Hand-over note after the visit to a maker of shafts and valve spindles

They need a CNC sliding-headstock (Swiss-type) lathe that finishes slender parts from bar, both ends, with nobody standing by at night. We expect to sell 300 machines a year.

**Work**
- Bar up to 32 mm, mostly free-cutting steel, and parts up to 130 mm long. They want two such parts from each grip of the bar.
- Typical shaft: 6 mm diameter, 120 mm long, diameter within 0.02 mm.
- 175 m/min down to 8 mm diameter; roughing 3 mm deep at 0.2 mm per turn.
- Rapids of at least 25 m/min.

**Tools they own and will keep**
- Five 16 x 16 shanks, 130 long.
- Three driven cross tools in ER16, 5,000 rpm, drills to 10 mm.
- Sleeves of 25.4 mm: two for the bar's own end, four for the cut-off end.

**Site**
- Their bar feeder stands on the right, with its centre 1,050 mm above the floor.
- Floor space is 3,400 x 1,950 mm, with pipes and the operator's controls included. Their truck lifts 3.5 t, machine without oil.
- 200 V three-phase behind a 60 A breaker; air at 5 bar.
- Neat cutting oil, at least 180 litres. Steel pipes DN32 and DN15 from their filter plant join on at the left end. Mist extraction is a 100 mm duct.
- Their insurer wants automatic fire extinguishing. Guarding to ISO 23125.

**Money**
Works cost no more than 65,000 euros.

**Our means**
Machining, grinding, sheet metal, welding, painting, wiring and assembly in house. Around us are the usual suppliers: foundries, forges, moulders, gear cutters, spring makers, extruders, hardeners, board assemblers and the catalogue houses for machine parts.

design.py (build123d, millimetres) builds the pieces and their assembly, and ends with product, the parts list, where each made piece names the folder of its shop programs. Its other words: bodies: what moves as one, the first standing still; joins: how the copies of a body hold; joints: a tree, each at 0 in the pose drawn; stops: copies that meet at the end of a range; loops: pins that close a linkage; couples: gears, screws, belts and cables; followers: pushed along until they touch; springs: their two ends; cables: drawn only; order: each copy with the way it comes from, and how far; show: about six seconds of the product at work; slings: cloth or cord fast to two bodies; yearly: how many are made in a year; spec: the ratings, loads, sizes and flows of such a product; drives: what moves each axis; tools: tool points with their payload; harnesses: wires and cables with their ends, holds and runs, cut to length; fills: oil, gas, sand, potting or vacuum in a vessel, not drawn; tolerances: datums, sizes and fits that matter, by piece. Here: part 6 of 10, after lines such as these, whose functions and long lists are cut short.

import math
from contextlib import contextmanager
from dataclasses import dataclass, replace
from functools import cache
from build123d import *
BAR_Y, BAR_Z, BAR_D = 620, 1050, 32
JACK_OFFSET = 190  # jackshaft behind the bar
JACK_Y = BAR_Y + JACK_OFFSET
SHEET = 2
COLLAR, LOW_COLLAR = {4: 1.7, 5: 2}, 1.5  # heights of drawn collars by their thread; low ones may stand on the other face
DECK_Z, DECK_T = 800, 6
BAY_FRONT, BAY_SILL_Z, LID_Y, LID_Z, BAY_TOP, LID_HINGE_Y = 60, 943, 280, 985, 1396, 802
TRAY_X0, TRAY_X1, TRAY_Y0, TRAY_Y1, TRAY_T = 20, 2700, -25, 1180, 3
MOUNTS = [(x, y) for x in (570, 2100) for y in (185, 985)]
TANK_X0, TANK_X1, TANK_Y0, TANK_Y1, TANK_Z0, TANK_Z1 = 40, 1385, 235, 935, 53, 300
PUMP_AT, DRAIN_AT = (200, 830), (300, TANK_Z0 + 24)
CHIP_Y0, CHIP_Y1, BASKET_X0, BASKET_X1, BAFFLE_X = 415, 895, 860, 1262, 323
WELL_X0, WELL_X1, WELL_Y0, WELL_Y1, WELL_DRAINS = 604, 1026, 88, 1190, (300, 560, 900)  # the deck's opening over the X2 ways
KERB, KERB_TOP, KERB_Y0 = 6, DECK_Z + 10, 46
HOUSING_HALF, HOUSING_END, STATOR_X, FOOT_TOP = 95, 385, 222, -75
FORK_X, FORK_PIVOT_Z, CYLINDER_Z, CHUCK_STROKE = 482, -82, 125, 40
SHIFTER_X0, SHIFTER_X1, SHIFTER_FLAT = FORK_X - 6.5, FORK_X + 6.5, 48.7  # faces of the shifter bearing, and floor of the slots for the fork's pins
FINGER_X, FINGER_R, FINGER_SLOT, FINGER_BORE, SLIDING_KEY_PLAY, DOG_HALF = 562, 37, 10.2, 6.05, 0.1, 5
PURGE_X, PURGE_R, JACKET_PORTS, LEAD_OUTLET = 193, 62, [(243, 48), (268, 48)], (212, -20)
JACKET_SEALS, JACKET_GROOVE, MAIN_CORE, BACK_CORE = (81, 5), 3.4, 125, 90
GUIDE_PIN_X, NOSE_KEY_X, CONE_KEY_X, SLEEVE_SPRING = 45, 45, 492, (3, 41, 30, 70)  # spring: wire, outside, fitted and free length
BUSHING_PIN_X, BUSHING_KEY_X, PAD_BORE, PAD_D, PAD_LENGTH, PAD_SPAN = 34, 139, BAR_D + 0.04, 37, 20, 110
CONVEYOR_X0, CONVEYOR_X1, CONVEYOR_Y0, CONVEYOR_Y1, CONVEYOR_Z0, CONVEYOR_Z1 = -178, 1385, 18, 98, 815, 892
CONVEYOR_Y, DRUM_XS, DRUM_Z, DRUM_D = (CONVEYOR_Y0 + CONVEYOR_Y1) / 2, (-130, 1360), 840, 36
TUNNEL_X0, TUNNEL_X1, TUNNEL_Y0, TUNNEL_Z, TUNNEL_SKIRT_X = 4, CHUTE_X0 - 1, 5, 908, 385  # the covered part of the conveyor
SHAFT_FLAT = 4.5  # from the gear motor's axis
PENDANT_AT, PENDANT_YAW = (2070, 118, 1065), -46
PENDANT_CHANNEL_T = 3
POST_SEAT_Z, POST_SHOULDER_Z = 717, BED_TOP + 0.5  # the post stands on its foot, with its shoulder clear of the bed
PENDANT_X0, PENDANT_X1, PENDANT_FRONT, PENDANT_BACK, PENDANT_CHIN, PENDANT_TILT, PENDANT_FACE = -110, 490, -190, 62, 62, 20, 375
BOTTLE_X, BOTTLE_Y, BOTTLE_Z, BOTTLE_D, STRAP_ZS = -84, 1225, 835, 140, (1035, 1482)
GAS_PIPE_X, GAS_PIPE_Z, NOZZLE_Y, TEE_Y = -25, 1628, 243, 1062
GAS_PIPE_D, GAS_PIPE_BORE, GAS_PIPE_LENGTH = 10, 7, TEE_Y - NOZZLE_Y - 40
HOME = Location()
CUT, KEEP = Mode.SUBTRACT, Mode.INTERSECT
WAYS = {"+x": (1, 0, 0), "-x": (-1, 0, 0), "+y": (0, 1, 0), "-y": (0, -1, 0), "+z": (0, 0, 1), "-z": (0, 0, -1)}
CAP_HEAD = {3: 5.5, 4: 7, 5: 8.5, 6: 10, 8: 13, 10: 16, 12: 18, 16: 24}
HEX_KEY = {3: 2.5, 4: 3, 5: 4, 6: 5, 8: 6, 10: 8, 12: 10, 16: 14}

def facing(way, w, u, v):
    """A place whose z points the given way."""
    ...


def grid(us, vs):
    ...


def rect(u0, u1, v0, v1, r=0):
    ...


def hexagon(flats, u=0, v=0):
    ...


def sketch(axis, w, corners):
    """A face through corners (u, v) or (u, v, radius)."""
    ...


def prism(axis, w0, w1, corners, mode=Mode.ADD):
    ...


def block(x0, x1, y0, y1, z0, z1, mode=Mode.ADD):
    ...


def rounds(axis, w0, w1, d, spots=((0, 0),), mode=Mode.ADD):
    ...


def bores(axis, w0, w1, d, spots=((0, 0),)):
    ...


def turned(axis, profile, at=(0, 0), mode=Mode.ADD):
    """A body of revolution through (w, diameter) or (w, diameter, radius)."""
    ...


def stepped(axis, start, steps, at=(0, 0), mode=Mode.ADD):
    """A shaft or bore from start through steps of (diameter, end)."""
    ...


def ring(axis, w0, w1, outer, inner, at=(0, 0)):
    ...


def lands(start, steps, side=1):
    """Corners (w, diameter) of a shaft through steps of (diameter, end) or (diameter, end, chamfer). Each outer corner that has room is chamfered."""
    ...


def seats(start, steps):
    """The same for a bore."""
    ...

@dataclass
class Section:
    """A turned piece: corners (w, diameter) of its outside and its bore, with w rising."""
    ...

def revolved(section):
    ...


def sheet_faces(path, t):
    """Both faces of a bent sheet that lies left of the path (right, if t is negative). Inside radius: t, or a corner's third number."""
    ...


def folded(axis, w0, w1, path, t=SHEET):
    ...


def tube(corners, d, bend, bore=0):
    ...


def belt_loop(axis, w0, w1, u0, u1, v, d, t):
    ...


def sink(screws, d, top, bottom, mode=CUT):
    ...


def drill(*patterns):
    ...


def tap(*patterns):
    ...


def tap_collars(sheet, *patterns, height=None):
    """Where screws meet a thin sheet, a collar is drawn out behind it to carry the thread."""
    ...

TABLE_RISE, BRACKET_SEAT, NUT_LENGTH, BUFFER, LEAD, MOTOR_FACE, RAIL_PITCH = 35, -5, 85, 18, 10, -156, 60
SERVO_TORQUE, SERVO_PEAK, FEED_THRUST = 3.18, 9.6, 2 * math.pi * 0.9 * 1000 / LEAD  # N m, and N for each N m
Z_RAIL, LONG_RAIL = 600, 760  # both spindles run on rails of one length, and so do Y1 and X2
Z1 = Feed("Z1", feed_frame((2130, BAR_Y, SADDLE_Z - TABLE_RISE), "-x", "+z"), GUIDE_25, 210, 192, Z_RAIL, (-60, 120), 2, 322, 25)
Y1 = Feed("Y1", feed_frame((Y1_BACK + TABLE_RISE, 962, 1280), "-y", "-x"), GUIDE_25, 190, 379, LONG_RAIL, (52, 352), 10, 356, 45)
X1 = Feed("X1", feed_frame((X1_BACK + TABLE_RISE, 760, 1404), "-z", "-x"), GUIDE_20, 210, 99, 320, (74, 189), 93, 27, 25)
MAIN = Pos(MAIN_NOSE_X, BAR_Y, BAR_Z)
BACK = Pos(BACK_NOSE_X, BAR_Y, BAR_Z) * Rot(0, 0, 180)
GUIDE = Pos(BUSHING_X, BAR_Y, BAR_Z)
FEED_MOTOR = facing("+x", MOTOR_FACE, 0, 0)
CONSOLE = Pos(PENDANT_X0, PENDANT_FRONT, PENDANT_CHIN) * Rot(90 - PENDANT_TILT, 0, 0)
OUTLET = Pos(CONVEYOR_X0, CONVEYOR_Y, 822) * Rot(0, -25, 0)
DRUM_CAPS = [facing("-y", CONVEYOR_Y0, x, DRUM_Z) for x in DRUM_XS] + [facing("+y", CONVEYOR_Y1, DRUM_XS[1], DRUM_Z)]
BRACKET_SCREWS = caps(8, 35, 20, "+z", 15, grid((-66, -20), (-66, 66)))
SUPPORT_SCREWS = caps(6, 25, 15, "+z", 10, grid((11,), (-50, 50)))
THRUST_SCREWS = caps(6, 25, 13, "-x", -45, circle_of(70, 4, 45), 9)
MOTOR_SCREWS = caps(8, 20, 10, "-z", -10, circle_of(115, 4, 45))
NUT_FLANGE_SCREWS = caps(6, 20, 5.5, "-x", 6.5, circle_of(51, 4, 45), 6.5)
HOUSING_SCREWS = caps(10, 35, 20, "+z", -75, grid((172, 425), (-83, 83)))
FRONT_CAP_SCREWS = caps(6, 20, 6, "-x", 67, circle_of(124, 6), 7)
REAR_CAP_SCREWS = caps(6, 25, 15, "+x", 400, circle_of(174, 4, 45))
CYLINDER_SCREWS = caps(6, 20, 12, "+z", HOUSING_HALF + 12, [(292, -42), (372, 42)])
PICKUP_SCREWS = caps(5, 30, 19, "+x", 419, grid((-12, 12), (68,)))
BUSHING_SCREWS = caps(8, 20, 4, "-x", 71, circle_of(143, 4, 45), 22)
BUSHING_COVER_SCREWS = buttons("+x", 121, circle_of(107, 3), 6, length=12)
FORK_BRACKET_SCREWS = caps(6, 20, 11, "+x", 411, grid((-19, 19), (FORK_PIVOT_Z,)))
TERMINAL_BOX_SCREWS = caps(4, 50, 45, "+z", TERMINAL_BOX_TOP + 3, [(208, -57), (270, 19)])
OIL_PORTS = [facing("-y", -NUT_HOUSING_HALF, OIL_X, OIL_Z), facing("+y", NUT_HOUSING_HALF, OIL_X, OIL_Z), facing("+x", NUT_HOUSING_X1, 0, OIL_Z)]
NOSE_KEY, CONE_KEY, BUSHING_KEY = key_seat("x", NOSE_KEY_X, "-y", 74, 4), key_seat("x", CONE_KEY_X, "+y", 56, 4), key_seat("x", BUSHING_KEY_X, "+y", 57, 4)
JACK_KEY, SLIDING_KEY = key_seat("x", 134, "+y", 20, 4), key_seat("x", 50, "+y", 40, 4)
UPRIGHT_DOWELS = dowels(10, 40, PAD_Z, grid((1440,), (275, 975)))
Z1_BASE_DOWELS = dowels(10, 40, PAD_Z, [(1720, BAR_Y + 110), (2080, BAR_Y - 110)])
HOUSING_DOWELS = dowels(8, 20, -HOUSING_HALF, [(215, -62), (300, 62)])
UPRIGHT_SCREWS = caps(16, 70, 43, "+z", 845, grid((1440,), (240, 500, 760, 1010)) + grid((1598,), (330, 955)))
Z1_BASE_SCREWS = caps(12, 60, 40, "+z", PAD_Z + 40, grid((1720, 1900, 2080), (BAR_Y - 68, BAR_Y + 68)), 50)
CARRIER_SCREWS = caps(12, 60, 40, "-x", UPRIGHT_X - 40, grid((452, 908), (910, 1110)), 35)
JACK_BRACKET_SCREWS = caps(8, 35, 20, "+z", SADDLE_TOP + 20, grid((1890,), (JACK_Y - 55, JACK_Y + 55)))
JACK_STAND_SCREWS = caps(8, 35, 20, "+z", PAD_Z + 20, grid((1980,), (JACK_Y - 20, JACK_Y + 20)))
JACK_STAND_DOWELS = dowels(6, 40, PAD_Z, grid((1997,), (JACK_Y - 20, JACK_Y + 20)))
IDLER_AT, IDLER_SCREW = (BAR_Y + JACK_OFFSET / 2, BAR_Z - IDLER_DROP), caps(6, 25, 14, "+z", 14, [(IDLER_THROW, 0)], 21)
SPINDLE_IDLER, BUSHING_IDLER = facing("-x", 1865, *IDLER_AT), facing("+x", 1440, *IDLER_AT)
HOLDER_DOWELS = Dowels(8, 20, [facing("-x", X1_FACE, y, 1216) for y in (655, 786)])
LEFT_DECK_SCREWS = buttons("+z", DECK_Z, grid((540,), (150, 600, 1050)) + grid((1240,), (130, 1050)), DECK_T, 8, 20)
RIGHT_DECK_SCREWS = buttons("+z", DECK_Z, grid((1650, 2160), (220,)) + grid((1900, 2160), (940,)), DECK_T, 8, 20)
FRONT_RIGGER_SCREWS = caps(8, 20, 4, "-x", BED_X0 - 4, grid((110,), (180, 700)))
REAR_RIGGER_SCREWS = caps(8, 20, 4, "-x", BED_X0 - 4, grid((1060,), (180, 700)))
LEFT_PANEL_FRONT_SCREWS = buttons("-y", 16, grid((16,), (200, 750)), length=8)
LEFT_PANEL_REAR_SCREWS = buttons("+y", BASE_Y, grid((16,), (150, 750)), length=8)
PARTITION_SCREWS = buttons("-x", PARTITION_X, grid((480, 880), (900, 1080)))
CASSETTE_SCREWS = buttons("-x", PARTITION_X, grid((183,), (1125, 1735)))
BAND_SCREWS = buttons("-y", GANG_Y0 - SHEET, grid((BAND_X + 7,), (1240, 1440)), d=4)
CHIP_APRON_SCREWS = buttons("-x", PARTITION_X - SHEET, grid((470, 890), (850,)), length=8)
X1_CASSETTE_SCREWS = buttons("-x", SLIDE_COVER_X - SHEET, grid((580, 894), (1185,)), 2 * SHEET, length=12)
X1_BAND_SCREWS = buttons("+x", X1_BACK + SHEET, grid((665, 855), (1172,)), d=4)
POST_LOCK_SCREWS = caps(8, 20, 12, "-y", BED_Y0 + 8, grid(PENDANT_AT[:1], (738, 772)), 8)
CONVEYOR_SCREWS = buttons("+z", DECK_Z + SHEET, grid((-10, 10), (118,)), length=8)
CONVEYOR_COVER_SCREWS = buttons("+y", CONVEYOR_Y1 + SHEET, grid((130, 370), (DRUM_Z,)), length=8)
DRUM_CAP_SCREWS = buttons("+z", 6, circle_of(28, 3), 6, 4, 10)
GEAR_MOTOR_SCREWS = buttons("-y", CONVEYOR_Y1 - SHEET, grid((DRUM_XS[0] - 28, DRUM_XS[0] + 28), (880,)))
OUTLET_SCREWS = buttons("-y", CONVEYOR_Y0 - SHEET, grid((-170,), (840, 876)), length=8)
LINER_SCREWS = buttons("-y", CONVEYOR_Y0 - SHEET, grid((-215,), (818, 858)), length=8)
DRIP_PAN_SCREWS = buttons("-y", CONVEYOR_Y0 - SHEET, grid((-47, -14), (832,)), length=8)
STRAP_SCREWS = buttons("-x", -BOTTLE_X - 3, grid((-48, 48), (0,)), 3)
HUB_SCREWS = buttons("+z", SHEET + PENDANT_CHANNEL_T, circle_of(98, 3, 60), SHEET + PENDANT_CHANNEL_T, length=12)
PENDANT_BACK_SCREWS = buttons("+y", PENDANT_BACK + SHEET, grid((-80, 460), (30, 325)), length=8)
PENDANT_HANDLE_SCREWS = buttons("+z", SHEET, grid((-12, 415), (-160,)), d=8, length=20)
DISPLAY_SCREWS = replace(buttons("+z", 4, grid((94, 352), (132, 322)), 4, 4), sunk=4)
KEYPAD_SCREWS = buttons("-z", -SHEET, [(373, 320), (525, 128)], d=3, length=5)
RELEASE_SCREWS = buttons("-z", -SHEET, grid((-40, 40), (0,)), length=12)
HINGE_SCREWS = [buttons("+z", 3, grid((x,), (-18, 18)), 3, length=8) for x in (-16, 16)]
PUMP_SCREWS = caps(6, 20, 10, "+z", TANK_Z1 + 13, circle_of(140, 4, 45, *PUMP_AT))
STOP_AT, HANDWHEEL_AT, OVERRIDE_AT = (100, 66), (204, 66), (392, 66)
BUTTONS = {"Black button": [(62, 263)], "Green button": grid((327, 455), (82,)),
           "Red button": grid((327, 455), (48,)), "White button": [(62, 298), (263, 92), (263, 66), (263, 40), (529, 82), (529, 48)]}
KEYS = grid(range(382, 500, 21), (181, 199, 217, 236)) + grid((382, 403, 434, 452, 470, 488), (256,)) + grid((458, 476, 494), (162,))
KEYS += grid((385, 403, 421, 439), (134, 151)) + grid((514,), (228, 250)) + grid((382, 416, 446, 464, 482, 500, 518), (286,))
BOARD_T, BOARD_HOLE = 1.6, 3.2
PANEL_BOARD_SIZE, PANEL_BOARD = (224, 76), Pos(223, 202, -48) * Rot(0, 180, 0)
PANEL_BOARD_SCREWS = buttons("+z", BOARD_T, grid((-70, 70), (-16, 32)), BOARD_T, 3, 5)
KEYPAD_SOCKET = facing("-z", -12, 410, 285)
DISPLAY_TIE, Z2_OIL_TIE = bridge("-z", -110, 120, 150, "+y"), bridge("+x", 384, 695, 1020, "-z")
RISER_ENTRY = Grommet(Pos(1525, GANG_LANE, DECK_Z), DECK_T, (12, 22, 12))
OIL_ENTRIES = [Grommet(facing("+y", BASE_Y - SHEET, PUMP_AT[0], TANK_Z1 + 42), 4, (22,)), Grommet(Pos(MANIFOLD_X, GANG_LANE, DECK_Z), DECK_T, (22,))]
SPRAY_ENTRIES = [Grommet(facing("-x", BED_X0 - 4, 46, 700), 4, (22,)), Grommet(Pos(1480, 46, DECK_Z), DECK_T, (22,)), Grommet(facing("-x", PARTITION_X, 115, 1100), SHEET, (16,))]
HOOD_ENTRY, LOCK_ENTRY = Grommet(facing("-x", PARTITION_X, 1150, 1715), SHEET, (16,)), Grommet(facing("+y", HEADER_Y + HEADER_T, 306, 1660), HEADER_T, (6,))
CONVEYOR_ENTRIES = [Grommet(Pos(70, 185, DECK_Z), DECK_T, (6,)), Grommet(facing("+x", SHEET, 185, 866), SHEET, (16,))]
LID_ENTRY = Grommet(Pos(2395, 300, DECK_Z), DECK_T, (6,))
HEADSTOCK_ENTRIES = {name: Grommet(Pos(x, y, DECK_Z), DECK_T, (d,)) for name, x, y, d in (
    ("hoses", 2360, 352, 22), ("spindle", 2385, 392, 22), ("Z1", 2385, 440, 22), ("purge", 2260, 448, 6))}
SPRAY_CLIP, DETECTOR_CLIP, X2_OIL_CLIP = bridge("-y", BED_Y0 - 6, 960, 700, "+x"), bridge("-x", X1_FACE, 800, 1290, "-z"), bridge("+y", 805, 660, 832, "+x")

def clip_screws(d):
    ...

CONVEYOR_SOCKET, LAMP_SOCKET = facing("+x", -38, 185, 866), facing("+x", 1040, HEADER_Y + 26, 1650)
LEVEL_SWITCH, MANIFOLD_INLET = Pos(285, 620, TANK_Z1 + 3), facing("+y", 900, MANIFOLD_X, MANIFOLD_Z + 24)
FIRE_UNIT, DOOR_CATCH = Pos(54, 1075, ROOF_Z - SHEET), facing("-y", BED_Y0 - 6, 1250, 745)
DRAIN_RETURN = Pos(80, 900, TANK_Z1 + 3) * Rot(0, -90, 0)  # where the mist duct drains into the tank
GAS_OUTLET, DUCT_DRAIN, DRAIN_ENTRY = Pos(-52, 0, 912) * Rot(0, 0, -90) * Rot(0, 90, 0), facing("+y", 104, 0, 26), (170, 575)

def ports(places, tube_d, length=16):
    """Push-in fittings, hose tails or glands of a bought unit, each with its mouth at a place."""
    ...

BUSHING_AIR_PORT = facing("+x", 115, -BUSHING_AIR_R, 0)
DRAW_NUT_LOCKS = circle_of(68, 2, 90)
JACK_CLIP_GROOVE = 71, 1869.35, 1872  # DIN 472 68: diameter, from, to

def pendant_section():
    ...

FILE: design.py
PENDANT_POST = Section(lands(POST_SEAT_Z - PENDANT_AT[2], [(59.96, POST_SHOULDER_Z - PENDANT_AT[2] - 2, 1.5), (59.4, POST_SHOULDER_Z - PENDANT_AT[2]), (62, BAY_SILL_Z + 1 - PENDANT_AT[2]),
                                                   (110, -45, 1), (59.9, 3.9), (57, 8), (60, 20, 1.25)]), axis="z")
PENDANT_POST_BORE = 40


def make_pendant_post():
    # The cables run through it; it slides into the bed, where two screws clock and hold it
    with BuildPart() as piece:
        revolved(PENDANT_POST)
        bores("z", -400, 20, PENDANT_POST_BORE)
        bores("z", -59, -45, 7.98, [(-40, 0)])
        sink(POST_LOCK_SCREWS.at(Pos(*PENDANT_AT).inverse()), POST_LOCK_SCREWS.d, 0, -30)
    return piece.part


PENDANT_HUB = Section(lands(-45, [(114, 0, 1)]), seats(-45, [(60, 0)]), "z")


def make_pendant_hub():
    # Its curved slot limits the swivel
    with BuildPart() as piece:
        revolved(PENDANT_HUB)
        short = math.degrees(1 / 40)
        with BuildSketch(Plane.XY.offset(-45)):
            SlotArc(Edge.make_circle(40, start_angle=180 + short, end_angle=270 - short), 10)
        extrude(amount=10, mode=CUT)
        tap(HUB_SCREWS)
    return piece.part


def make_friction_washer():
    with BuildPart() as piece:
        revolve(sketch("y", 0, [(39, 0), (39, 0.7), (30.25, 4), (30.25, 3.3)]), Axis.Z)
    return piece.part


def make_pendant_box():
    with BuildPart() as piece:
        folded("x", PENDANT_X0, PENDANT_X1, pendant_section(), -SHEET)
        for opening in (rect(104, 342, 140, 314), rect(390, 508, 150, 300)):
            extrude(CONSOLE * sketch("z", 0, opening), amount=-SHEET, mode=CUT)
        for d, spots in ((22.3, [STOP_AT, HANDWHEEL_AT, OVERRIDE_AT]), (16.2, sum(BUTTONS.values(), []))):
            with Locations(*[CONSOLE * Pos(*spot) for spot in spots]):
                Cylinder(d / 2, 3 * SHEET, mode=CUT)
        bores("z", 0, SHEET, 80)
        drill(HUB_SCREWS, PENDANT_HANDLE_SCREWS, KEYPAD_SCREWS.at(CONSOLE))
        tap_collars(piece, PENDANT_BACK_SCREWS, DISPLAY_SCREWS.at(CONSOLE))
    return piece.part


def make_pendant_end():
    with BuildPart() as piece:
        prism("x", 0, SHEET, sheet_faces(pendant_section(), -SHEET)[1][1:-1])
    return piece.part


def make_pendant_channel():
    # Carries the box from the hub to both ends
    with BuildPart() as piece:
        folded("x", PENDANT_X0 + SHEET, PENDANT_X1 - SHEET, [(-56, 37), (-56, SHEET), (56, SHEET), (56, 37)], PENDANT_CHANNEL_T)
        bores("z", SHEET, SHEET + PENDANT_CHANNEL_T, 84)
        drill(HUB_SCREWS)
    return piece.part


def make_pendant_back():
    with BuildPart() as piece:
        prism("y", PENDANT_BACK, PENDANT_BACK + SHEET, rect(PENDANT_X0, PENDANT_X1, 15, 340, 4))
        drill(PENDANT_BACK_SCREWS)
    return piece.part


def make_pendant_handle():
    with BuildPart() as piece:
        left, right = (place.position for place in PENDANT_HANDLE_SCREWS.places)
        tube([(left.X, left.Y, 0), (left.X, left.Y, -68), (right.X, right.Y, -68), (right.X, right.Y, 0)], 20, 35)
        tap(PENDANT_HANDLE_SCREWS)
    return piece.part


def make_display():
    with BuildPart() as piece:
        prism("z", 0, 8, rect(84, 362, 122, 332, 5))
        block(106, 340, 142, 312, -40, 0)
        extrude(sketch("z", 8, rect(128, 314, 163, 303)), amount=-5, taper=45, mode=CUT)
        with Locations((222, 146, 8)):
            with GridLocations(18, 0, 12, 1):
                Box(12, 8, 3)
        block(346, 356, 195, 265, 6.5, 8, CUT)
        block(131, 311, 166, 300, 1, 5.5, CUT)
        drill(DISPLAY_SCREWS)
        # Behind: pillars for an option board, and a cable bracket
        sink(PANEL_BOARD_SCREWS.at(PANEL_BOARD), 6, -BOARD_T, -12, Mode.ADD)
        tap(PANEL_BOARD_SCREWS.at(PANEL_BOARD))
        block(108, 132, 143, 157, DISPLAY_TIE.position.Z, -40)
        block(108, 132, 146, 154, DISPLAY_TIE.position.Z + 3, -50, CUT)
    return piece.part


def make_display_glass():
    with BuildPart() as piece:
        block(132.5, 309.5, 167.5, 298.5, 1, 3)
    return piece.part


def make_key_mat():
    with BuildPart() as piece:
        block(373, 526, 142, 296, 0, 1.5)
        block(381, 448, 127, 142, 0, 1.5)
        with Locations(*[(u, v, 3.5) for u, v in KEYS]):
            Box(14, 14, 7)
        extrude(KEYPAD_SOCKET * sketch("z", 0, rect(-11, 11, -5, 5)), amount=KEYPAD_SOCKET.position.Z)
    return piece.part


def make_keypad():
    with BuildPart() as piece:
        prism("z", 0, 5, rect(368, 530, 122, 326, 3))
        add(make_key_mat(), mode=CUT)
        tap(KEYPAD_SCREWS)
    return piece.part


def make_emergency_stop():
    with BuildPart() as piece:
        turned("z", [(-45, 20), (-16, 20), (-16, 22), (0, 22), (0, 29), (16, 29), (16, 40), (30, 40, 6)])
    return piece.part


def make_stop_collar():
    with BuildPart() as piece:
        ring("z", 0, 1.5, 60, 22.3)
    return piece.part


def make_handwheel():
    with BuildPart() as piece:
        turned("z", [(-30, 20), (-16, 20), (-16, 22), (0, 22), (0, 70), (6, 70), (12, 56), (12, 44), (26, 42, 3)])
        with Locations((0, 0, 8)), PolarLocations(32.7, 100), Locations(Rot(0, 41, 0)):
            Box(5, 0.4, 0.6, mode=CUT)  # ticks
        rounds("z", 26, 42, 10, [(10, 10)])
    return piece.part


def make_override_switch():
    with BuildPart() as piece:
        turned("z", [(-30, 20), (-16, 20), (-16, 22), (0, 22), (0, 44), (4, 44), (6, 34), (20, 31, 3)])
        with Locations((0, 0, 4.8)), PolarLocations(20, 12), Locations(Rot(0, 22, 0)):
            Box(3.5, 0.6, 0.6, mode=CUT)  # ticks
        block(-2, 2, 0, 22, 4, 21)
    return piece.part


def make_push_button():
    # It snaps into a hole of 16.2
    with BuildPart() as piece:
        stepped("z", -32, [(14, -14), (16.2, 0)])
        for side in (-1, 1):
            prism("y", -2, 2, [(side * 7, -SHEET), (side * 8.7, -SHEET), (side * 7.8, -8), (side * 7, -8)])
            block(side * 5.5, side * 6.9, -9, 9, -12, 0, CUT)
        prism("z", 0, 5, rect(-12, 12, -9.5, 9.5, 1.5))
        prism("z", 5, 9, rect(-10, 10, -7.5, 7.5, 1.5))
    return piece.part


def make_blow_gun():
    # Hangs by its hook on the pendant's handle
    with BuildPart() as piece:
        ring("x", -3, 3, 28, 20.1)
        block(-3, 3, -10.05, 15, -16, 0, CUT)
        block(-3, 3, 10.05, 14, -4, 0)
        prism("x", -9, 9, [(-10.05, 45), (-32, 50, 6), (-36, -20), (-32, -95), (-12, -95), (-10.05, -30)])
        tube([(0, -22, 34), (0, -40, 50), (0, -46, 84)], 7, 12)
        stepped("z", -150, [(12, -135), (22, -105), (15, -95)], (0, -22))
    return piece.part


# Parts conveyor


def make_conveyor_frame():
    with BuildPart() as piece:
        folded("x", CONVEYOR_X0, CONVEYOR_X1, [(CONVEYOR_Y0, CONVEYOR_Z1), (CONVEYOR_Y0, CONVEYOR_Z0), (CONVEYOR_Y1, CONVEYOR_Z0), (CONVEYOR_Y1, CONVEYOR_Z1)])
        block(TUNNEL_X0, TUNNEL_X1, CONVEYOR_Y0, CONVEYOR_Y0 + SHEET, CONVEYOR_Z1, TUNNEL_Z)  # the cover rests on it
        bores("y", CONVEYOR_Y0, CONVEYOR_Y1, 11, grid(DRUM_XS, (DRUM_Z,)))
        drill(GEAR_MOTOR_SCREWS)
        tap_collars(piece, DRUM_CAP_SCREWS.at(*DRUM_CAPS), OUTLET_SCREWS, DRIP_PAN_SCREWS, CONVEYOR_COVER_SCREWS)
    return piece.part


def make_conveyor_cover():
    # Keeps chips off the belt, and a hand in the outlet from the back spindle's slides; its screws lie below the parts' way
    top, rear = TUNNEL_Z + SHEET, CONVEYOR_Y1 + SHEET
    front = [(TUNNEL_Y0, CONVEYOR_Z1), (TUNNEL_Y0, top)]
    with BuildPart() as piece:
        folded("x", TUNNEL_X0, TUNNEL_SKIRT_X, [*front, (rear, top), (rear, DRUM_Z - 10)], -SHEET)
        folded("x", TUNNEL_SKIRT_X, TUNNEL_X1, [*front, (CONVEYOR_Y1, top), (CONVEYOR_Y1, CONVEYOR_Z1)], -SHEET)  # flush where the X2 saddle comes near
        block(TUNNEL_SKIRT_X, TUNNEL_SKIRT_X + SHEET, CONVEYOR_Y1 - 3 * SHEET, rear, DECK_Z, top, CUT)
        drill(CONVEYOR_COVER_SCREWS)
    return piece.part


def make_conveyor_bed():
    # The belt slides on it
    with BuildPart() as piece:
        block(DRUM_XS[0] + 25, DRUM_XS[1] - 25, CONVEYOR_Y0 + SHEET, CONVEYOR_Y1 - SHEET, DRUM_Z + DRUM_D / 2 - 2.5, DRUM_Z + DRUM_D / 2 - 0.5)
    return piece.part


def make_conveyor_foot():
    with BuildPart() as piece:
        folded("x", -22, 22, [(40, CONVEYOR_Z0 - SHEET), (100, CONVEYOR_Z0 - SHEET), (100, DECK_Z), (128, DECK_Z)])
        drill(CONVEYOR_SCREWS)
    return piece.part


CONVEYOR_DRUM = Section(lands(-37.8, [(16, -35.5), (DRUM_D, 35.5), (16, 37.8)]), seats(-37.8, [(10.05, 37.8, 0)]), "y")
DRUM_CAP = Section(lands(-25, [(10, 0), (40, 6)]), axis="z")


def make_conveyor_drum():
    with BuildPart() as piece:
        revolved(CONVEYOR_DRUM)
        bores("z", 0, DRUM_D / 2, 6, [(0, 25)])
    return piece.part


def make_drum_cap():
    # Its pin is the drum's journal
    with BuildPart() as piece:
        revolved(DRUM_CAP)
        drill(DRUM_CAP_SCREWS)
    return piece.part


def make_conveyor_belt():
    # Stretched by 2%, so it needs no take-up; it is welded endless round the bed
    with BuildPart() as piece:
        belt_loop("y", CONVEYOR_Y - 35, CONVEYOR_Y + 35, *DRUM_XS, DRUM_Z, DRUM_D, 1.5)
    return piece.part


def make_conveyor_motor():
    with BuildPart() as piece:
        x, z = DRUM_XS[0], DRUM_Z + 12
        prism("y", CONVEYOR_Y1, 150, rect(x - 40, x + 40, z - 40, z + 40, 6))
        turned("y", [(150, 79), (238, 79, 6)], (x, z))
        prism("y", 155, 215, rect(x + 30, x + 82, z - 12, z + 40, 6))
        bores("y", CONVEYOR_Y1, 125, 10.1, [(x, DRUM_Z)])
        tap(GEAR_MOTOR_SCREWS)
        ports([CONVEYOR_SOCKET], 6, 10)
    return piece.part


def make_conveyor_motor_shaft():
    with BuildPart() as piece:
        rounds("y", 68, 125, 10, [(DRUM_XS[0], DRUM_Z)])
        block(DRUM_XS[0] - 5, DRUM_XS[0] + 5, 68, 93, DRUM_Z + SHAFT_FLAT, DRUM_Z + 5, CUT)
    return piece.part


def make_outlet_slide():
    with BuildPart() as piece:
        half = (CONVEYOR_Y1 - CONVEYOR_Y0) / 2 + SHEET
        folded("x", -68, 48, [(-half, 70), (-half, -6), (half, -6), (half, 70)])
        prism("y", -half, half, [(-66, -6), (-6, -6), (-6, 0), (17, 0), (44, 57), (30, 64), (-38, 64), (-66, 1)], KEEP)
        extrude(OUTLET.inverse() * sketch("z", DECK_Z, rect(DRUM_XS[0] - 41, 0, CONVEYOR_Y1 - 4, CONVEYOR_Y1 + 4)), amount=120, mode=CUT)  # clears the motor
        drill(OUTLET_SCREWS.at(OUTLET.inverse()), LINER_SCREWS.at(OUTLET.inverse()))
    return piece.part


def make_outlet_liner():
    with BuildPart() as piece:
        half = (CONVEYOR_Y1 - CONVEYOR_Y0) / 2
        folded("x", -68, 48, [(-half, 70), (-half, -4), (half, -4), (half, 70)])
        prism("y", -half, half, [(-66, -6), (-7, -6), (-7, 1), (24, 64), (-38, 64), (-66, 1)], KEEP)
        tap_collars(piece, LINER_SCREWS.at(OUTLET.inverse()), height=LOW_COLLAR)
    return piece.part


def make_drip_pan():
    with BuildPart() as piece:
        folded("x", CONVEYOR_X0 + 6, -2, [(CONVEYOR_Y0 - SHEET, 844), (CONVEYOR_Y0 - SHEET, 790), (CONVEYOR_Y1 + 4, 790), (CONVEYOR_Y1 + 4, 804)])
        block(CONVEYOR_X0, -62, 0, CONVEYOR_Y0, 804, 844, CUT)
        drill(DRIP_PAN_SCREWS)
    return piece.part

# Extinguisher


def make_gas_cylinder():
    with BuildPart() as piece:
        turned("z", [(0, BOTTLE_D, 14), (805, BOTTLE_D, 45), (838, 80), (870, 80)])
        bores("z", 845, 870, 25)
    return piece.part


def make_gas_valve():
    with BuildPart() as piece:
        stepped("z", 848, [(25, 870), (40, 935), (24, 950), (48, 995)])
        rounds("x", GAS_OUTLET.position.X, 36, 26, [(0, 912)])
        rounds("y", -36, 0, 34, [(0, 912)])
        stepped("x", GAS_OUTLET.position.X, [(16.66, -38), (6, 0)], (0, 912), CUT)
    return piece.part


def make_valve_guard():
    with BuildPart() as piece:
        turned("z", [(850, 100), (872, 100), (880, 132), (1005, 128), (1012, 138), (1025, 136)])
        turned("z", [(850, 80), (880, 80), (886, 120), (1025, 118)], mode=CUT)
        prism("y", -70, 70, rect(-32, 32, 888, 1000, 20), CUT)
        prism("x", -70, 70, rect(-22, 22, 890, 940, 15), CUT)
    return piece.part


def make_cylinder_strap():
    with BuildPart() as piece:
        rounds("z", -12, 12, BOTTLE_D + 3)
        block(50, -BOTTLE_X, -30, 30, -12, 12)
        block(-BOTTLE_X - 3, -BOTTLE_X, -58, 58, -12, 12)
        with Locations(Rot(0, 0, -100) * Pos(BOTTLE_D / 2 + 3, 0)):
            Box(10, 40, 16)
        bores("z", -12, 12, BOTTLE_D)
        drill(STRAP_SCREWS)
    return piece.part


def make_gas_nozzle():
    with BuildPart() as piece:
        stepped("x", -34, [(18, -4), (34, 0), (16, 16), (12, 35)])
        prism("y", 4, 38, hexagon(19, GAS_PIPE_X, 0))
        bores("y", 20, 38, 10, [(GAS_PIPE_X, 0)])
        bores("y", 0, 20, 7, [(GAS_PIPE_X, 0)])
        bores("x", -30, 35, 7.5)
    return piece.part


def make_gas_pipe():
    with BuildPart() as piece:
        ring("y", 0, GAS_PIPE_LENGTH, GAS_PIPE_D, GAS_PIPE_BORE)
    return piece.part


def make_gas_tee():
    with BuildPart() as piece:
        stepped("z", -72, [(17, -36), (14, 42)])
        for z0, z1 in ((-36, -18), (18, 36)):
            prism("z", z0, z1, hexagon(19))
        prism("y", -38, -4, hexagon(19))
        bores("y", -38, -20, 10)
        bores("y", -20, 0, 7)
        stepped("z", -72, [(6, -40), (7.5, 6)], mode=CUT)
    return piece.part


def make_release_box():
    with BuildPart() as piece:
        extrude(sketch("z", 0, rect(-62, 62, -62, 62, 8)), amount=34, taper=4)
        turned("z", [(34, 108), (38, 100)])
        prism("z", 31, 38, rect(-34, 34, -34, 34, 3), CUT)
        rounds("z", 31, 35, 20)
        tap(RELEASE_SCREWS)
    return piece.part


# Standard fasteners

def make_cap_screw(d, length):
    with BuildPart() as piece:
        stepped("z", -length, [(d, 0), (CAP_HEAD[d], d)])
        prism("z", d / 2, d, hexagon(HEX_KEY[d]), CUT)
    return piece.part


def make_button_screw(d, length):
    with BuildPart() as piece:
        head = {3: 5.7, 4: 7.6, 5: 9.5, 6: 10.5, 8: 14}[d]
        turned("z", [(-length, d), (0, d), (0, head), (0.12 * d, head), (0.55 * d, d)])
        prism("z", 0.2 * d, d, hexagon(0.6 * d), CUT)
    return piece.part


def make_pin(d, z0, z1):
    with BuildPart() as piece:
        turned("z", lands(z0, [(d, z1, d / 10)]))
    return piece.part


def make_key(width, length):
    with BuildPart() as piece:
        prism("z", 0, width, rect(-length / 2, length / 2, -width / 2, width / 2, width / 2))
    return piece.part


def make_circlip(groove, rim, t, gap):
    """Sprung into its groove; the rim is the diameter of its free edge."""
    with BuildPart() as piece:
        ring("x", 0, t, max(groove, rim), min(groove, rim))
        lug, eyes = abs(rim - groove) * 0.7, [(side * gap, -math.sqrt(rim ** 2 / 4 - gap ** 2)) for side in (-1, 1)]
        rounds("x", 0, t, lug, eyes)
        bores("x", 0, t, lug / 2, eyes)
        block(0, t, -gap / 2, gap / 2, -groove, 0, CUT)
    return piece.part


def make_shaft_seal(bore, outside, width):
    # Its lip faces the grease at +z
    with BuildPart() as piece:
        r, rim = bore / 2, outside / 2
        revolve(sketch("y", 0, [(r + 1.5, 0), (rim - 0.5, 0), (rim, 0.7), (rim, width), (rim - 1.7, width), (rim - 1.7, 2), (r + 2.1, 2), (r + 2.6, width - 0.5),
                                (r + 1.6, width - 0.5), (r, width - 2)]), Axis.Z)
    return piece.part


def make_o_ring(bore, cord):
    with BuildPart() as piece:
        Torus((bore + cord) / 2, cord / 2)
    return piece.part


# Fitting: each step below places copies, gives them to a body and enters the order of assembly.
# A way is an axis of the step's first place, or a list of moves from the place outward.

PLACES, BODIES, JOINS, JOINTS, STOPS, LOOPS, COUPLES, FOLLOWERS, SPRINGS, DRIVES = {}, {"frame": []}, [], [], [], [], [], [], [], []
SLINGS, ORDER, GROMMETS = [], [], {}
OPEN_LISTS = [ORDER]


def copy_of(piece, place, body):
    PLACES.setdefault(piece, []).append(place)
    name = f"{piece}-{len(PLACES[piece])}"
    BODIES.setdefault(body, []).append(name)
    return name


def spot(frame, *xyz):
    return [round(c, 4) for c in (frame * Pos(*xyz)).position]


def heading(frame, way):
    return [round(c, 6) for c in (frame * Pos(*WAYS[way])).position - frame.position]


def move(frame, way, travel):
    return Vector(*heading(frame, way)) * travel


def step(names, frame, way, travel):
    way_in = {"from": heading(frame, way), "travel": travel} if isinstance(way, str) else {"path": [list(move) for move in way]}
    OPEN_LISTS[-1].append({"put": names, **(way_in if OPEN_LISTS[-1] else {})})


def put(piece, place=HOME, way="+z", travel=200, body="frame", **joins):
    """Puts one copy; joins such as weld="Door-1" name what it is fixed to."""
    name = copy_of(piece, place, body)
    step([name], place, way, travel)
    JOINS.extend([name, other, kind] for kind, others in joins.items() for other in ([others] if isinstance(others, str) else others))
    return name


def put_unit(pieces, places, bodies, way, travel):
    """Puts the fixed and the moving part of a bought unit together."""
    places = places if isinstance(places, tuple) else (places, places)
    names = [copy_of(*copy) for copy in zip(pieces, places, bodies)]
    step(names, places[0], way, travel)
    return names


def put_belt(piece, place, body="frame"):
    name = copy_of(piece, place, body)
    OPEN_LISTS[-1].append({"put": [name], "in_place": "wound"})
    return name


def fasten(screws, body="frame", vias=(), onward=()):
    """Screws in a corner come one by one, from the nearest of the vias; onward are the moves from there to the outside."""
    names = [copy_of(f"{screws.head} screw M{screws.d}x{screws.length}", place, body) for place in screws.places]
    travel = screws.length + screws.sunk + 2
    if not vias:
        return step(names, screws.places[0], "+z", travel)
    for name, place in zip(names, screws.places):
        out = move(place, "+z", travel)
        step([name], place, [out, min((Vector(*via) - place.position - out for via in vias), key=lambda rest: rest.length), *onward], 0)


@contextmanager
def aside(name, way, travel=0, frame=HOME):
    """Builds a unit aside, then brings it in."""
    OPEN_LISTS.append([])
    yield
    steps = OPEN_LISTS.pop()
    OPEN_LISTS[-1].append({"group": name, "steps": steps})
    step(["@" + name], frame, way, travel)


def joint(name, kind, on, frame, way, travel=None, **more):
    """A joint that moves the body of the same name."""
    JOINTS.append({"name": name, "type": kind, "on": on, "moves": name, "at": spot(frame, 0, 0, 0), "axis": heading(frame, way), **({"range": list(travel)} if travel else {}), **more})


def put_dowels(pins, seat, body="frame"):
    for place in pins.places:
        put(f"Dowel {pins.d}x{pins.length}", place * Pos(0, 0, -pins.length / 2), "+z", pins.length, body, press=seat)


def put_key(seat, shaft, body, size="4x16"):
    put(f"Key {size}", seat, "+z", 6, body, press=shaft)


def put_bearing(number, place, way, travel, shaft, shaft_body, seat_body):
    """Puts a bearing whose axis is the place's x. The turning inner ring is tight (k5); the outer ring slides in its seat (H7; JS5 in the spindles), up to shoulder, cover or circlip."""
    outer, inner = put_unit((f"Bearing {number} outer", f"Bearing {number} inner"), place * Rot(0, 90, 0), (seat_body, shaft_body), way[0] + "z", travel)
    JOINS.append([inner, shaft, "press"])
    return outer


def put_grommets(*grommets):
    for grommet in grommets:
        grommet.copy = put(grommet.name, grommet.place, "+z", 10)
        GROMMETS[grommet.name] = grommet


def put_clip(d, place, body="frame"):
    put(f"Clip {d}", place, "+z", 10, body)
    fasten(clip_screws(d).at(place), body)


def put_chain(chain, bodies, way):
    # The links unroll, but are drawn in one piece that goes with the bracket at the end of their long run
    chain.copies = put_unit((f"Chain R{chain.radius}", "Chain foot"), (chain.frame, chain.foot), bodies, way, 0)
    fasten(chain.head_screws, bodies[0])
    fasten(chain.foot_screws, bodies[1])


def coming(piece):
    """The name that the next copy of a piece will have."""
    return f"{piece}-{len(PLACES.get(piece, [])) + 1}"


def copy_at(piece, place):
    return f"{piece}-{PLACES[piece].index(place) + 1}"


def fit_feed(feed, base, table, **more):
    moving, rotor, frame, brake = feed.name, f"{feed.name} screw", feed.frame, feed is X1
    motor_seat = frame * FEED_MOTOR * Rot(0, 0, -90 * brake)  # the X1 motor turns its sockets to the chain
    for k, rail in enumerate(feed.rails):
        carriage = f"Carriage {feed.guide.size}"
        put({Z_RAIL: "Z rail", LONG_RAIL: "Y1 and X2 rail"}.get(feed.rail_length, "X1 rail"), rail, "+z", 60, base)
        fasten(feed.rail_screws.at(rail), base)
        for place, x in zip(feed.carriages[2 * k:2 * k + 2][::-1], feed.blocks[::-1]):
            put(carriage, place, [move(frame, "-x", x - feed.rail_middle + feed.rail_length / 2 + 55)], body=moving)
    with aside(f"{feed.name} screw unit", "+z", 120, frame):
        screw, nut = put_unit((f"{feed.name} ball screw", "Ball nut"), (frame, feed.nut), (rotor, moving), "+x", 0)
        put("Nut housing", feed.nut, "+x", feed.thread + 30, moving)
        fasten(NUT_FLANGE_SCREWS.at(feed.nut), moving)
        for port in OIL_PORTS[:2]:
            put("Oil meter", feed.nut * port, "+z", 10, moving)
        put("Oil inlet", feed.nut * OIL_PORTS[2] * Rot(0, 0, 0 if feed in (Z1, Y1) else 180), "+z", 10, moving)
        near = put("End buffer", frame, "-x", 130, base, glue=coming("Thrust support"))
        put("Motor bracket", frame, "-x", 120, base)
        inner = put_unit(("Thrust support", "Thrust inner ring"), (frame, frame * Pos(-56, 0, 0)), (base, rotor), "-x", 170)[1]
        fasten(THRUST_SCREWS.at(frame), base)
        put("Lock nut M20", frame * Pos(-69, 0, 0), "-x", 120, rotor)
        coupling = put("Coupling", frame, "-x", 100, rotor, clamp=screw)
        far = put("End buffer", feed.end * Pos(-BUFFER, 0, 0), "+x", 50, base, glue=coming("End support"))
        put("End support", feed.end, "+x", 40, base)
        put_bearing(6002, feed.end * Pos(9, 0, 0), "+x", 30, screw, rotor, base)
        put("Shaft circlip 15", feed.end * Pos(18.05, 0, 0), "+x", 10, rotor)
        motor = put_unit(("Brake servo case", "Brake servo shaft") if brake else ("Servo case", "Servo shaft"), motor_seat, (base, rotor), "-z", 70)
        fasten(MOTOR_SCREWS.at(frame * FEED_MOTOR), base)
    fasten(BRACKET_SCREWS.at(frame), base)
    fasten(SUPPORT_SCREWS.at(feed.end), base)
    if feed is X1:
        with aside("X1 slide with its roller cover", "+z", 100, frame):
            put_dowels(HOLDER_DOWELS, put(table, body=moving), moving)
            band = put_unit(("X1 cassette", "X1 band"), HOME, (base, base), "+x", 60)[1]
            fasten(X1_BAND_SCREWS, moving)
        fasten(X1_CASSETTE_SCREWS, base)
        SLINGS.append([band, base, moving])  # it rolls up in its cassette
    else:
        step([copy_of(table, HOME, moving)], frame, "+z", 100)
    fasten(feed.block_screws, moving)
    fasten(feed.nut_screws, moving)
    JOINS.extend([[inner, screw, "press"], [coupling, motor[1], "clamp"]])
    joint(moving, "slide", base, feed.carriages[0], "+x", (-feed.back, feed.forward), **more)
    joint(rotor, "hinge", base, frame, "+x")
    STOPS.extend([{"joint": moving, "at": -feed.back, "between": [nut, near]}, {"joint": moving, "at": feed.forward, "between": [nut, far]}])
    COUPLES.append({"follows": rotor, "drive": moving, "ratio": -360 / LEAD, "between": [screw, nut], "unit": True})
    # 32 m/min is 3,200 rpm: the servos give their rated torque up to 3,000, and run to 5,000
    DRIVES.append({"joint": moving, "by": motor, "rated": round(SERVO_TORQUE * FEED_THRUST), "peak": round(SERVO_PEAK * FEED_THRUST), "speed": 533, "brake": brake})


def fit_spindle(which, frame, slide, nose_ring, rated, peak):
    rotor, chuck, fork, shifter, cone, sleeve = (f"{which.lower()} {part}" for part in ("spindle", "chuck", "fork", "shifter", "cone", "sleeve"))
    along = lambda x, z=0: frame * Pos(x, 0, z)
    put_dowels(HOUSING_DOWELS.at(frame), f"{slide} saddle-1", slide)
    with aside(f"{which} headstock", "+z", 300):
        housing = put("Spindle housing", frame, body=slide)
        with aside(f"{which} stator with its seals", "+x", 260, frame):
            stator = put(f"{which} stator", along(STATOR_X), body=slide, press=housing)  # stator and rotor are shrunk in and on
            for x in JACKET_SEALS:
                put("Jacket seal", frame * facing("+x", STATOR_X + x + JACKET_GROOVE / 2, 0, 0), "-z", x + 30, slide)
        with aside(f"{which} shaft", "-x", 620, frame):
            shaft = put("Spindle shaft", frame, body=rotor)
            put("Dowel 6x10", frame * facing("+y", 26, GUIDE_PIN_X, 0), "+z", 15, rotor, press=shaft)
            put_bearing(7014, along(75), "+x", 540, shaft, rotor, slide)
            put("Inner spacer", along(95), "+x", 520, rotor)
            put("Outer spacer", along(95), "+x", 520, slide)
            put_bearing(7014, along(135), "+x", 480, shaft, rotor, slide)
            put("Lock nut M70", along(155), "+x", 460, rotor)
            magnets = put(f"{which} rotor", along(STATOR_X), "+x", 400, rotor, press=shaft)
        put("Front cap", frame, "-x", 80, slide)
        fasten(FRONT_CAP_SCREWS.at(frame), slide)
        put_key(frame * NOSE_KEY, shaft, rotor)
        put(nose_ring, frame, "-x", 60, rotor, press=shaft)
        cap = put("Rear cap", frame, "+x", 240, slide)
        fasten(REAR_CAP_SCREWS.at(frame), slide)
        JOINS.append([coming("Bearing N1012 outer"), cap, "press"])
        put_bearing("N1012", along(388), "+x", 220, shaft, rotor, slide)
        put("Bearing cover", frame, "+x", 200, slide, glue=cap)  # retaining compound, which seals it too
        put("Encoder wheel", along(406), "+x", 200, rotor)
        put("Lock nut M60", along(420), "+x", 190, rotor)
        put("Encoder pickup", frame, "+z", 60, slide)
        fasten(PICKUP_SCREWS.at(frame), slide)
        put("Fork bracket", frame, "+x", 40, slide)
        fasten(FORK_BRACKET_SCREWS.at(frame), slide)
        put_key(frame * CONE_KEY, shaft, rotor)
        with aside(f"{which} cone and shifter", "+x", 140, frame):
            put("Shifter ring", frame, body=shifter)
            put_bearing(6913, along(SHIFTER_X0), "+x", 30, coming("Chuck cone"), cone, shifter)
            put("Bore circlip 90", along(SHIFTER_X1), "+x", 15, shifter)
            bobbin = put("Chuck cone", frame, "+x", 40, cone)
            put("Shaft circlip 65", along(SHIFTER_X0 - 2.5), "-x", 15, cone)
        lever = put("Chuck fork", along(FORK_X), "+x", 140, fork)
        put("Dowel 10x40", frame * facing("+y", -20, FORK_X, FORK_PIVOT_Z), "+z", 50, fork, press=lever)
        for way in ("+y", "-y"):
            put("Dowel 10x24", frame * facing(way, sum(WAYS[way]) * (SHIFTER_FLAT + 0.1), FORK_X, 0), "+z", 30, fork, press=lever)
        push_tube = put("Push tube", frame, "+x", 480, sleeve)
        if frame is BACK:
            put("Ejector bush", frame, "-x", 170, sleeve, press=push_tube)
        holder = put("Finger holder", frame, "+x", 60, rotor)
        put("Set screw M6x8", frame * facing("+y", 36, FINGER_X, 0), "+z", 25, rotor)
        for k in range(2):
            finger, seat = f"{which.lower()} finger {k + 1}", frame * Rot(180 * k, 0, 0) * Pos(FINGER_X, 0, FINGER_R)
            lever_arm = put("Chuck finger", seat, "+z", 30, finger)
            put("Dowel 6x40", seat * facing("+y", -20, 0, 0), "+z", 55, rotor, press=holder)
            joint(finger, "hinge", rotor, seat, "+y", (-8, 1))
            FOLLOWERS.append({"joint": finger, "between": [lever_arm, bobbin], "toward": -1})
        put("Adjusting nut", frame, "+x", 30, rotor)
        put("Set screw M6x8", frame * facing("-y", -36, 585, 0), "+z", 20, rotor)
        put("Chuck sleeve", frame, "-x", 140, sleeve)
        spring = put("Sleeve spring", frame * facing("+x", 94, 0, 0), "-z", 130, rotor)
        put("Collet", frame, "-x", 100, rotor)
        put("Cap nut", frame, "-x", 35, rotor)
        cylinder = put_unit(("Chuck cylinder", "Chuck rod"), frame, (slide, chuck), "+z", 60)
        fasten(CYLINDER_SCREWS.at(frame), slide)
        for x, y in JACKET_PORTS:
            put("Jacket fitting", frame * Pos(x, y, HOUSING_HALF), "+z", 15, slide)
        put("Purge fitting", along(PURGE_X, HOUSING_HALF), "+z", 10, slide)
        put("Terminal box", frame, "+z", 20, slide)
        put("Terminal lid", frame, "+z", 20, slide)
        fasten(TERMINAL_BOX_SCREWS.at(frame), slide)
    fasten(HOUSING_SCREWS.at(frame), slide)
    joint(rotor, "hinge", slide, along(85), "+x")
    joint(chuck, "slide", slide, along(HOUSING_END, CYLINDER_Z), "-x", (0, CHUCK_STROKE))
    joint(fork, "hinge", slide, along(FORK_X, FORK_PIVOT_Z), "-y", (0, 12))
    joint(cone, "slide", rotor, along(FORK_X), "-x", (0, 17))
    joint(shifter, "hinge", cone, along(FORK_X), "+x")
    joint(sleeve, "slide", rotor, along(70), "+x", (0, 3))
    LOOPS.append({"between": [fork, chuck], "type": "slot", "at": spot(frame, FORK_X, 0, CYLINDER_Z), "axis": heading(frame, "+y"), "along": [0, 0, 1]})
    LOOPS.append({"between": [shifter, fork], "type": "slot", "at": spot(frame, FORK_X, SHIFTER_FLAT + 3, 0), "axis": heading(frame, "+y"), "along": [0, 0, 1]})
    # Sleeve and push tube are one body, as the spring keeps them together
    FOLLOWERS.append({"joint": sleeve, "between": [push_tube, lever_arm], "toward": 1})
    SPRINGS.append({"copy": spring, "from": [rotor, spot(frame, 94, 0, 0)], "to": [sleeve, spot(frame, 124, 0, 0)]})
    STOPS.extend({"joint": chuck, "at": at, "between": cylinder[::-1]} for at in (0, CHUCK_STROKE))
    DRIVES.append({"joint": rotor, "by": [stator, magnets], "rated": rated, "peak": peak, "speed": 48000, "brake": False})
    DRIVES.append({"joint": chuck, "by": cylinder, "rated": 880, "peak": 980, "speed": 150, "brake": False})


def fit_er16(mouth, body):
    """Collet, nut and drill in a chuck whose mouth looks to -z."""
    collet = put("ER16 nut", mouth, "-z", 25, body)
    put("Drill", mouth, "-z", 30, body, press=collet)


def fit_drill_station(x, y, screw_x, way, body):
    seat = Plane((x, y, BAR_Z), x_dir=(0, 0, 1), z_dir=WAYS[way]).location
    put("Drill sleeve", seat, "-z", 60, body)
    put("Set screw M8x16", Pos(screw_x, y, BAR_Z + 11.5 + 16), "+z", 35, body)
    fit_er16(seat * Pos(0, 0, -45), body)


def fit_hinges(frames, body):
    for frame in frames:
        leaf, wing = put_unit(("Hinge leaf", "Hinge wing"), frame, ("frame", body), "+z", 30)
        fasten(HINGE_SCREWS[0].at(frame))
        fasten(HINGE_SCREWS[1].at(frame), body)
    return [wing, leaf]


def fit_base():
    tray = put("Drip tray")
    with aside("bed on its mounts", "+z", 200):
        bed = put("Bed")
        for x, y in MOUNTS:
            put("Machine mount", Pos(x, y, TRAY_T), "-z", 60, rests=tray)
    with aside("oil tank", [(0, 0, 23), (-1400, 0, 0)]):
        tank = put("Oil tank")
        for x in (TANK_X0, TANK_X1 - 3):
            put("Tank end", Pos(x, 0, 0), travel=260, weld=tank)
        for x in (TANK_X0 + 150, TANK_X1 - 150):
            put("Tank skid", Pos(x, 0, TRAY_T), "-z", 50, weld=tank, rests=tray)
        lid = put("Tank lid", weld=tank)
        baffle = put("Tank baffle", Pos(BAFFLE_X, 0, 0), travel=260, weld=tank)
        put("Tank screen", travel=260, rests=[baffle, tank])
        runners = [put("Tank baffle", Pos(x, 0, 0), travel=260, weld=tank) for x in (BASKET_X0 + 20, BASKET_X1 - 23)]
        drain = Pos(DRAIN_AT[0], TANK_Y0, DRAIN_AT[1]) * Rot(0, 0, -90)
        put("Drain socket", drain, "+x", 20, weld=tank)
        put("Drain plug", drain * Pos(16, 0, 0), "+x", 20)
        put("Drain tail", DRAIN_RETURN, "+x", 20, weld=lid)
    put("Coolant pump", travel=260)
    fasten(PUMP_SCREWS)
    put("Level switch", LEVEL_SWITCH, travel=160)
    put("Chip basket", way="-y", travel=1000, rests=runners)
    put("Front outrigger", way="-x")
    fasten(FRONT_RIGGER_SCREWS)
    with aside("rear outrigger and oil pipes", "+z", 800):
        outrigger = put("Rear outrigger")
        for pipe in ("Return pipe", "Fill pipe"):
            put(pipe, way="+y", travel=450, weld=outrigger)
        put("Branch tray", way="-y", travel=30, weld=outrigger)
    fasten(REAR_RIGGER_SCREWS)
    put_dowels(UPRIGHT_DOWELS, bed)
    put_dowels(Z1_BASE_DOWELS, bed)
    with aside("left deck with its kerbs", "+z", 200):
        deck = put("Left deck")
        for place in (HOME, Pos(WELL_X0 + WELL_X1, KERB_Y0 + WELL_Y1) * Rot(0, 0, 180)):
            put("Well kerb", place, weld=deck)
        put("Deck rim", weld=deck)
    fasten(LEFT_DECK_SCREWS)
    for piece, screws in (("Right deck", RIGHT_DECK_SCREWS), ("Upright", UPRIGHT_SCREWS), ("Z1 base", Z1_BASE_SCREWS)):
        put(piece)
        fasten(screws)
    put_grommets(*OIL_ENTRIES, *SPRAY_ENTRIES[:2], RISER_ENTRY, CONVEYOR_ENTRIES[0], LID_ENTRY, *HEADSTOCK_ENTRIES.values())
    put_clip(16, SPRAY_CLIP)
    put("Door catch", DOOR_CATCH, travel=20)
    put("Left panel", way="-x", travel=35)
    fasten(LEFT_PANEL_FRONT_SCREWS)
    fasten(LEFT_PANEL_REAR_SCREWS)


def fit_idler(seat, body):
    put("Belt idler", seat, "+z", 40, body)
    fasten(IDLER_SCREW.at(seat), body)


def fit_guide_bushing():
    jack, on_jack = MAIN * Pos(0, JACK_OFFSET, 0), lambda x: Pos(x, JACK_Y, BAR_Z)
    with aside("sliding pulley unit", "+z", 200):
        put("Jack bracket", body="Z1")
        for x in (1887, 1872):
            put_bearing(6008, on_jack(x), "-x", 50, "Spline nut-1", "sliding pulley", "Z1")
        put("Bore circlip 68", on_jack(JACK_CLIP_GROOVE[2] - 2.5), "-x", 15, "Z1")
        nut = put("Spline nut", jack, "+x", 80, "sliding pulley")
        put_key(jack * SLIDING_KEY, nut, "sliding pulley")
        put("Sliding pulley", jack, "-x", 50, "sliding pulley", press=nut)
    fasten(JACK_BRACKET_SCREWS, "Z1")
    first_belt = put_belt("Timing belt", MAIN * Pos(37.5, 0, 0), "Z1")
    fit_idler(SPINDLE_IDLER, "Z1")
    with aside("bushing carrier unit", "-x", 600):
        put("Bushing carrier")
        with aside("rotary bushing", "-x", 120):
            put("Bushing housing", GUIDE)
            with aside("bushing sleeve unit", "+x", 130):
                sleeve = put("Bushing sleeve", GUIDE, body="guide bushing")
                put("Dowel 4x12", GUIDE * facing("-z", -18.8, BUSHING_PIN_X, 0), "+z", 20, "guide bushing", press=sleeve)
                put_bearing(7012, GUIDE * Pos(42, 0, 0), "+x", 120, sleeve, "guide bushing", "frame")
                put("Bushing spacer", GUIDE * Pos(60, 0, 0), "+x", 100, "guide bushing")
                put("Bushing outer spacer", GUIDE * Pos(60, 0, 0), "+x", 100)
                put_bearing(7012, GUIDE * Pos(95, 0, 0), "+x", 70, sleeve, "guide bushing", "frame")
                put("Lock nut M60", GUIDE * Pos(113, 0, 0), "+x", 50, "guide bushing")
            put("Bushing cover", GUIDE, "+x", 50)
            fasten(BUSHING_COVER_SCREWS.at(GUIDE))
            put("Purge fitting", GUIDE * BUSHING_AIR_PORT, "+z", 15)
            put_key(GUIDE * BUSHING_KEY, sleeve, "guide bushing")
            put("Bushing pulley", GUIDE, "+x", 30, "guide bushing", press=sleeve)
            with aside("lined bushing", "-x", 90):
                jaws = put("Guide bushing", GUIDE, body="guide bushing")
                for k in range(3):
                    put("Carbide pad", GUIDE * Rot(120 * k, 0, 0), "-x", 30, "guide bushing", braze=jaws)
            put("Draw nut", GUIDE, "+x", 100, "guide bushing")
            for y, z in DRAW_NUT_LOCKS:
                put("Set screw M6x8", GUIDE * facing("+x", 157, y, z), "+z", 10, "guide bushing")
        fasten(BUSHING_SCREWS.at(GUIDE))
        with aside("jackshaft unit", "+x", 80):
            shaft = put("Jackshaft", on_jack(0), body="jackshaft")
            put_key(GUIDE * Pos(0, JACK_OFFSET, 0) * JACK_KEY, shaft, "jackshaft")
            put("Jack pulley", GUIDE * Pos(0, JACK_OFFSET, 0), "-x", 70, "jackshaft", press=shaft)
            for x in (1428, 1416):  # this pair locates the shaft, and is set in retaining compound
                JOINS.append([put_bearing(6004, on_jack(x), "-x", 40, shaft, "jackshaft", "frame"), "Bushing carrier-1", "glue"])
        second_belt = put_belt("Timing belt", GUIDE * Pos(131.5, 0, 0))
        fit_idler(BUSHING_IDLER, "frame")
    fasten(CARRIER_SCREWS)
    with aside("tail bearing", "+x", 40):
        put("Jack stand")
        put_bearing(6004, on_jack(1938), "-x", 30, shaft, "jackshaft", "frame")
    fasten(JACK_STAND_SCREWS)
    put_dowels(JACK_STAND_DOWELS, "Bed-1")  # these dowels are drawn for a change of belts, and bring the stand back in line; the shaft lines up the bracket
    joint("sliding pulley", "hinge", "Z1", on_jack(1887), "+x")
    joint("jackshaft", "hinge", "frame", on_jack(1428), "+x")
    joint("guide bushing", "hinge", "frame", GUIDE * Pos(50, 0, 0), "+x")
    COUPLES.extend([{"follows": "sliding pulley", "drive": "main spindle", "between": ["Sliding pulley-1", "Spindle pulley-1"], "belt": first_belt},
                    {"follows": "jackshaft", "drive": "sliding pulley", "ratio": 1, "between": [shaft, nut]},
                    {"follows": "guide bushing", "drive": "jackshaft", "between": ["Bushing pulley-1", "Jack pulley-1"], "belt": second_belt}])


def fit_partition():
    with aside("partition", [(-50, 0, 0), (0, 0, 6), (-60, 0, 0)]):
        put("Partition")
        band = put_unit(("Cover cassette", "Cover band"), HOME, ("frame", "frame"), "+x", 30)[1]
        fasten(CASSETTE_SCREWS)
        put_grommets(HOOD_ENTRY, SPRAY_ENTRIES[2])
    fasten(PARTITION_SCREWS)
    put("Chip apron", way="-x", travel=100)
    fasten(CHIP_APRON_SCREWS)
    fasten(BAND_SCREWS, "Y1")
    SLINGS.append([band, "frame", "Y1"])  # the band rolls up in its cassette and stops nothing
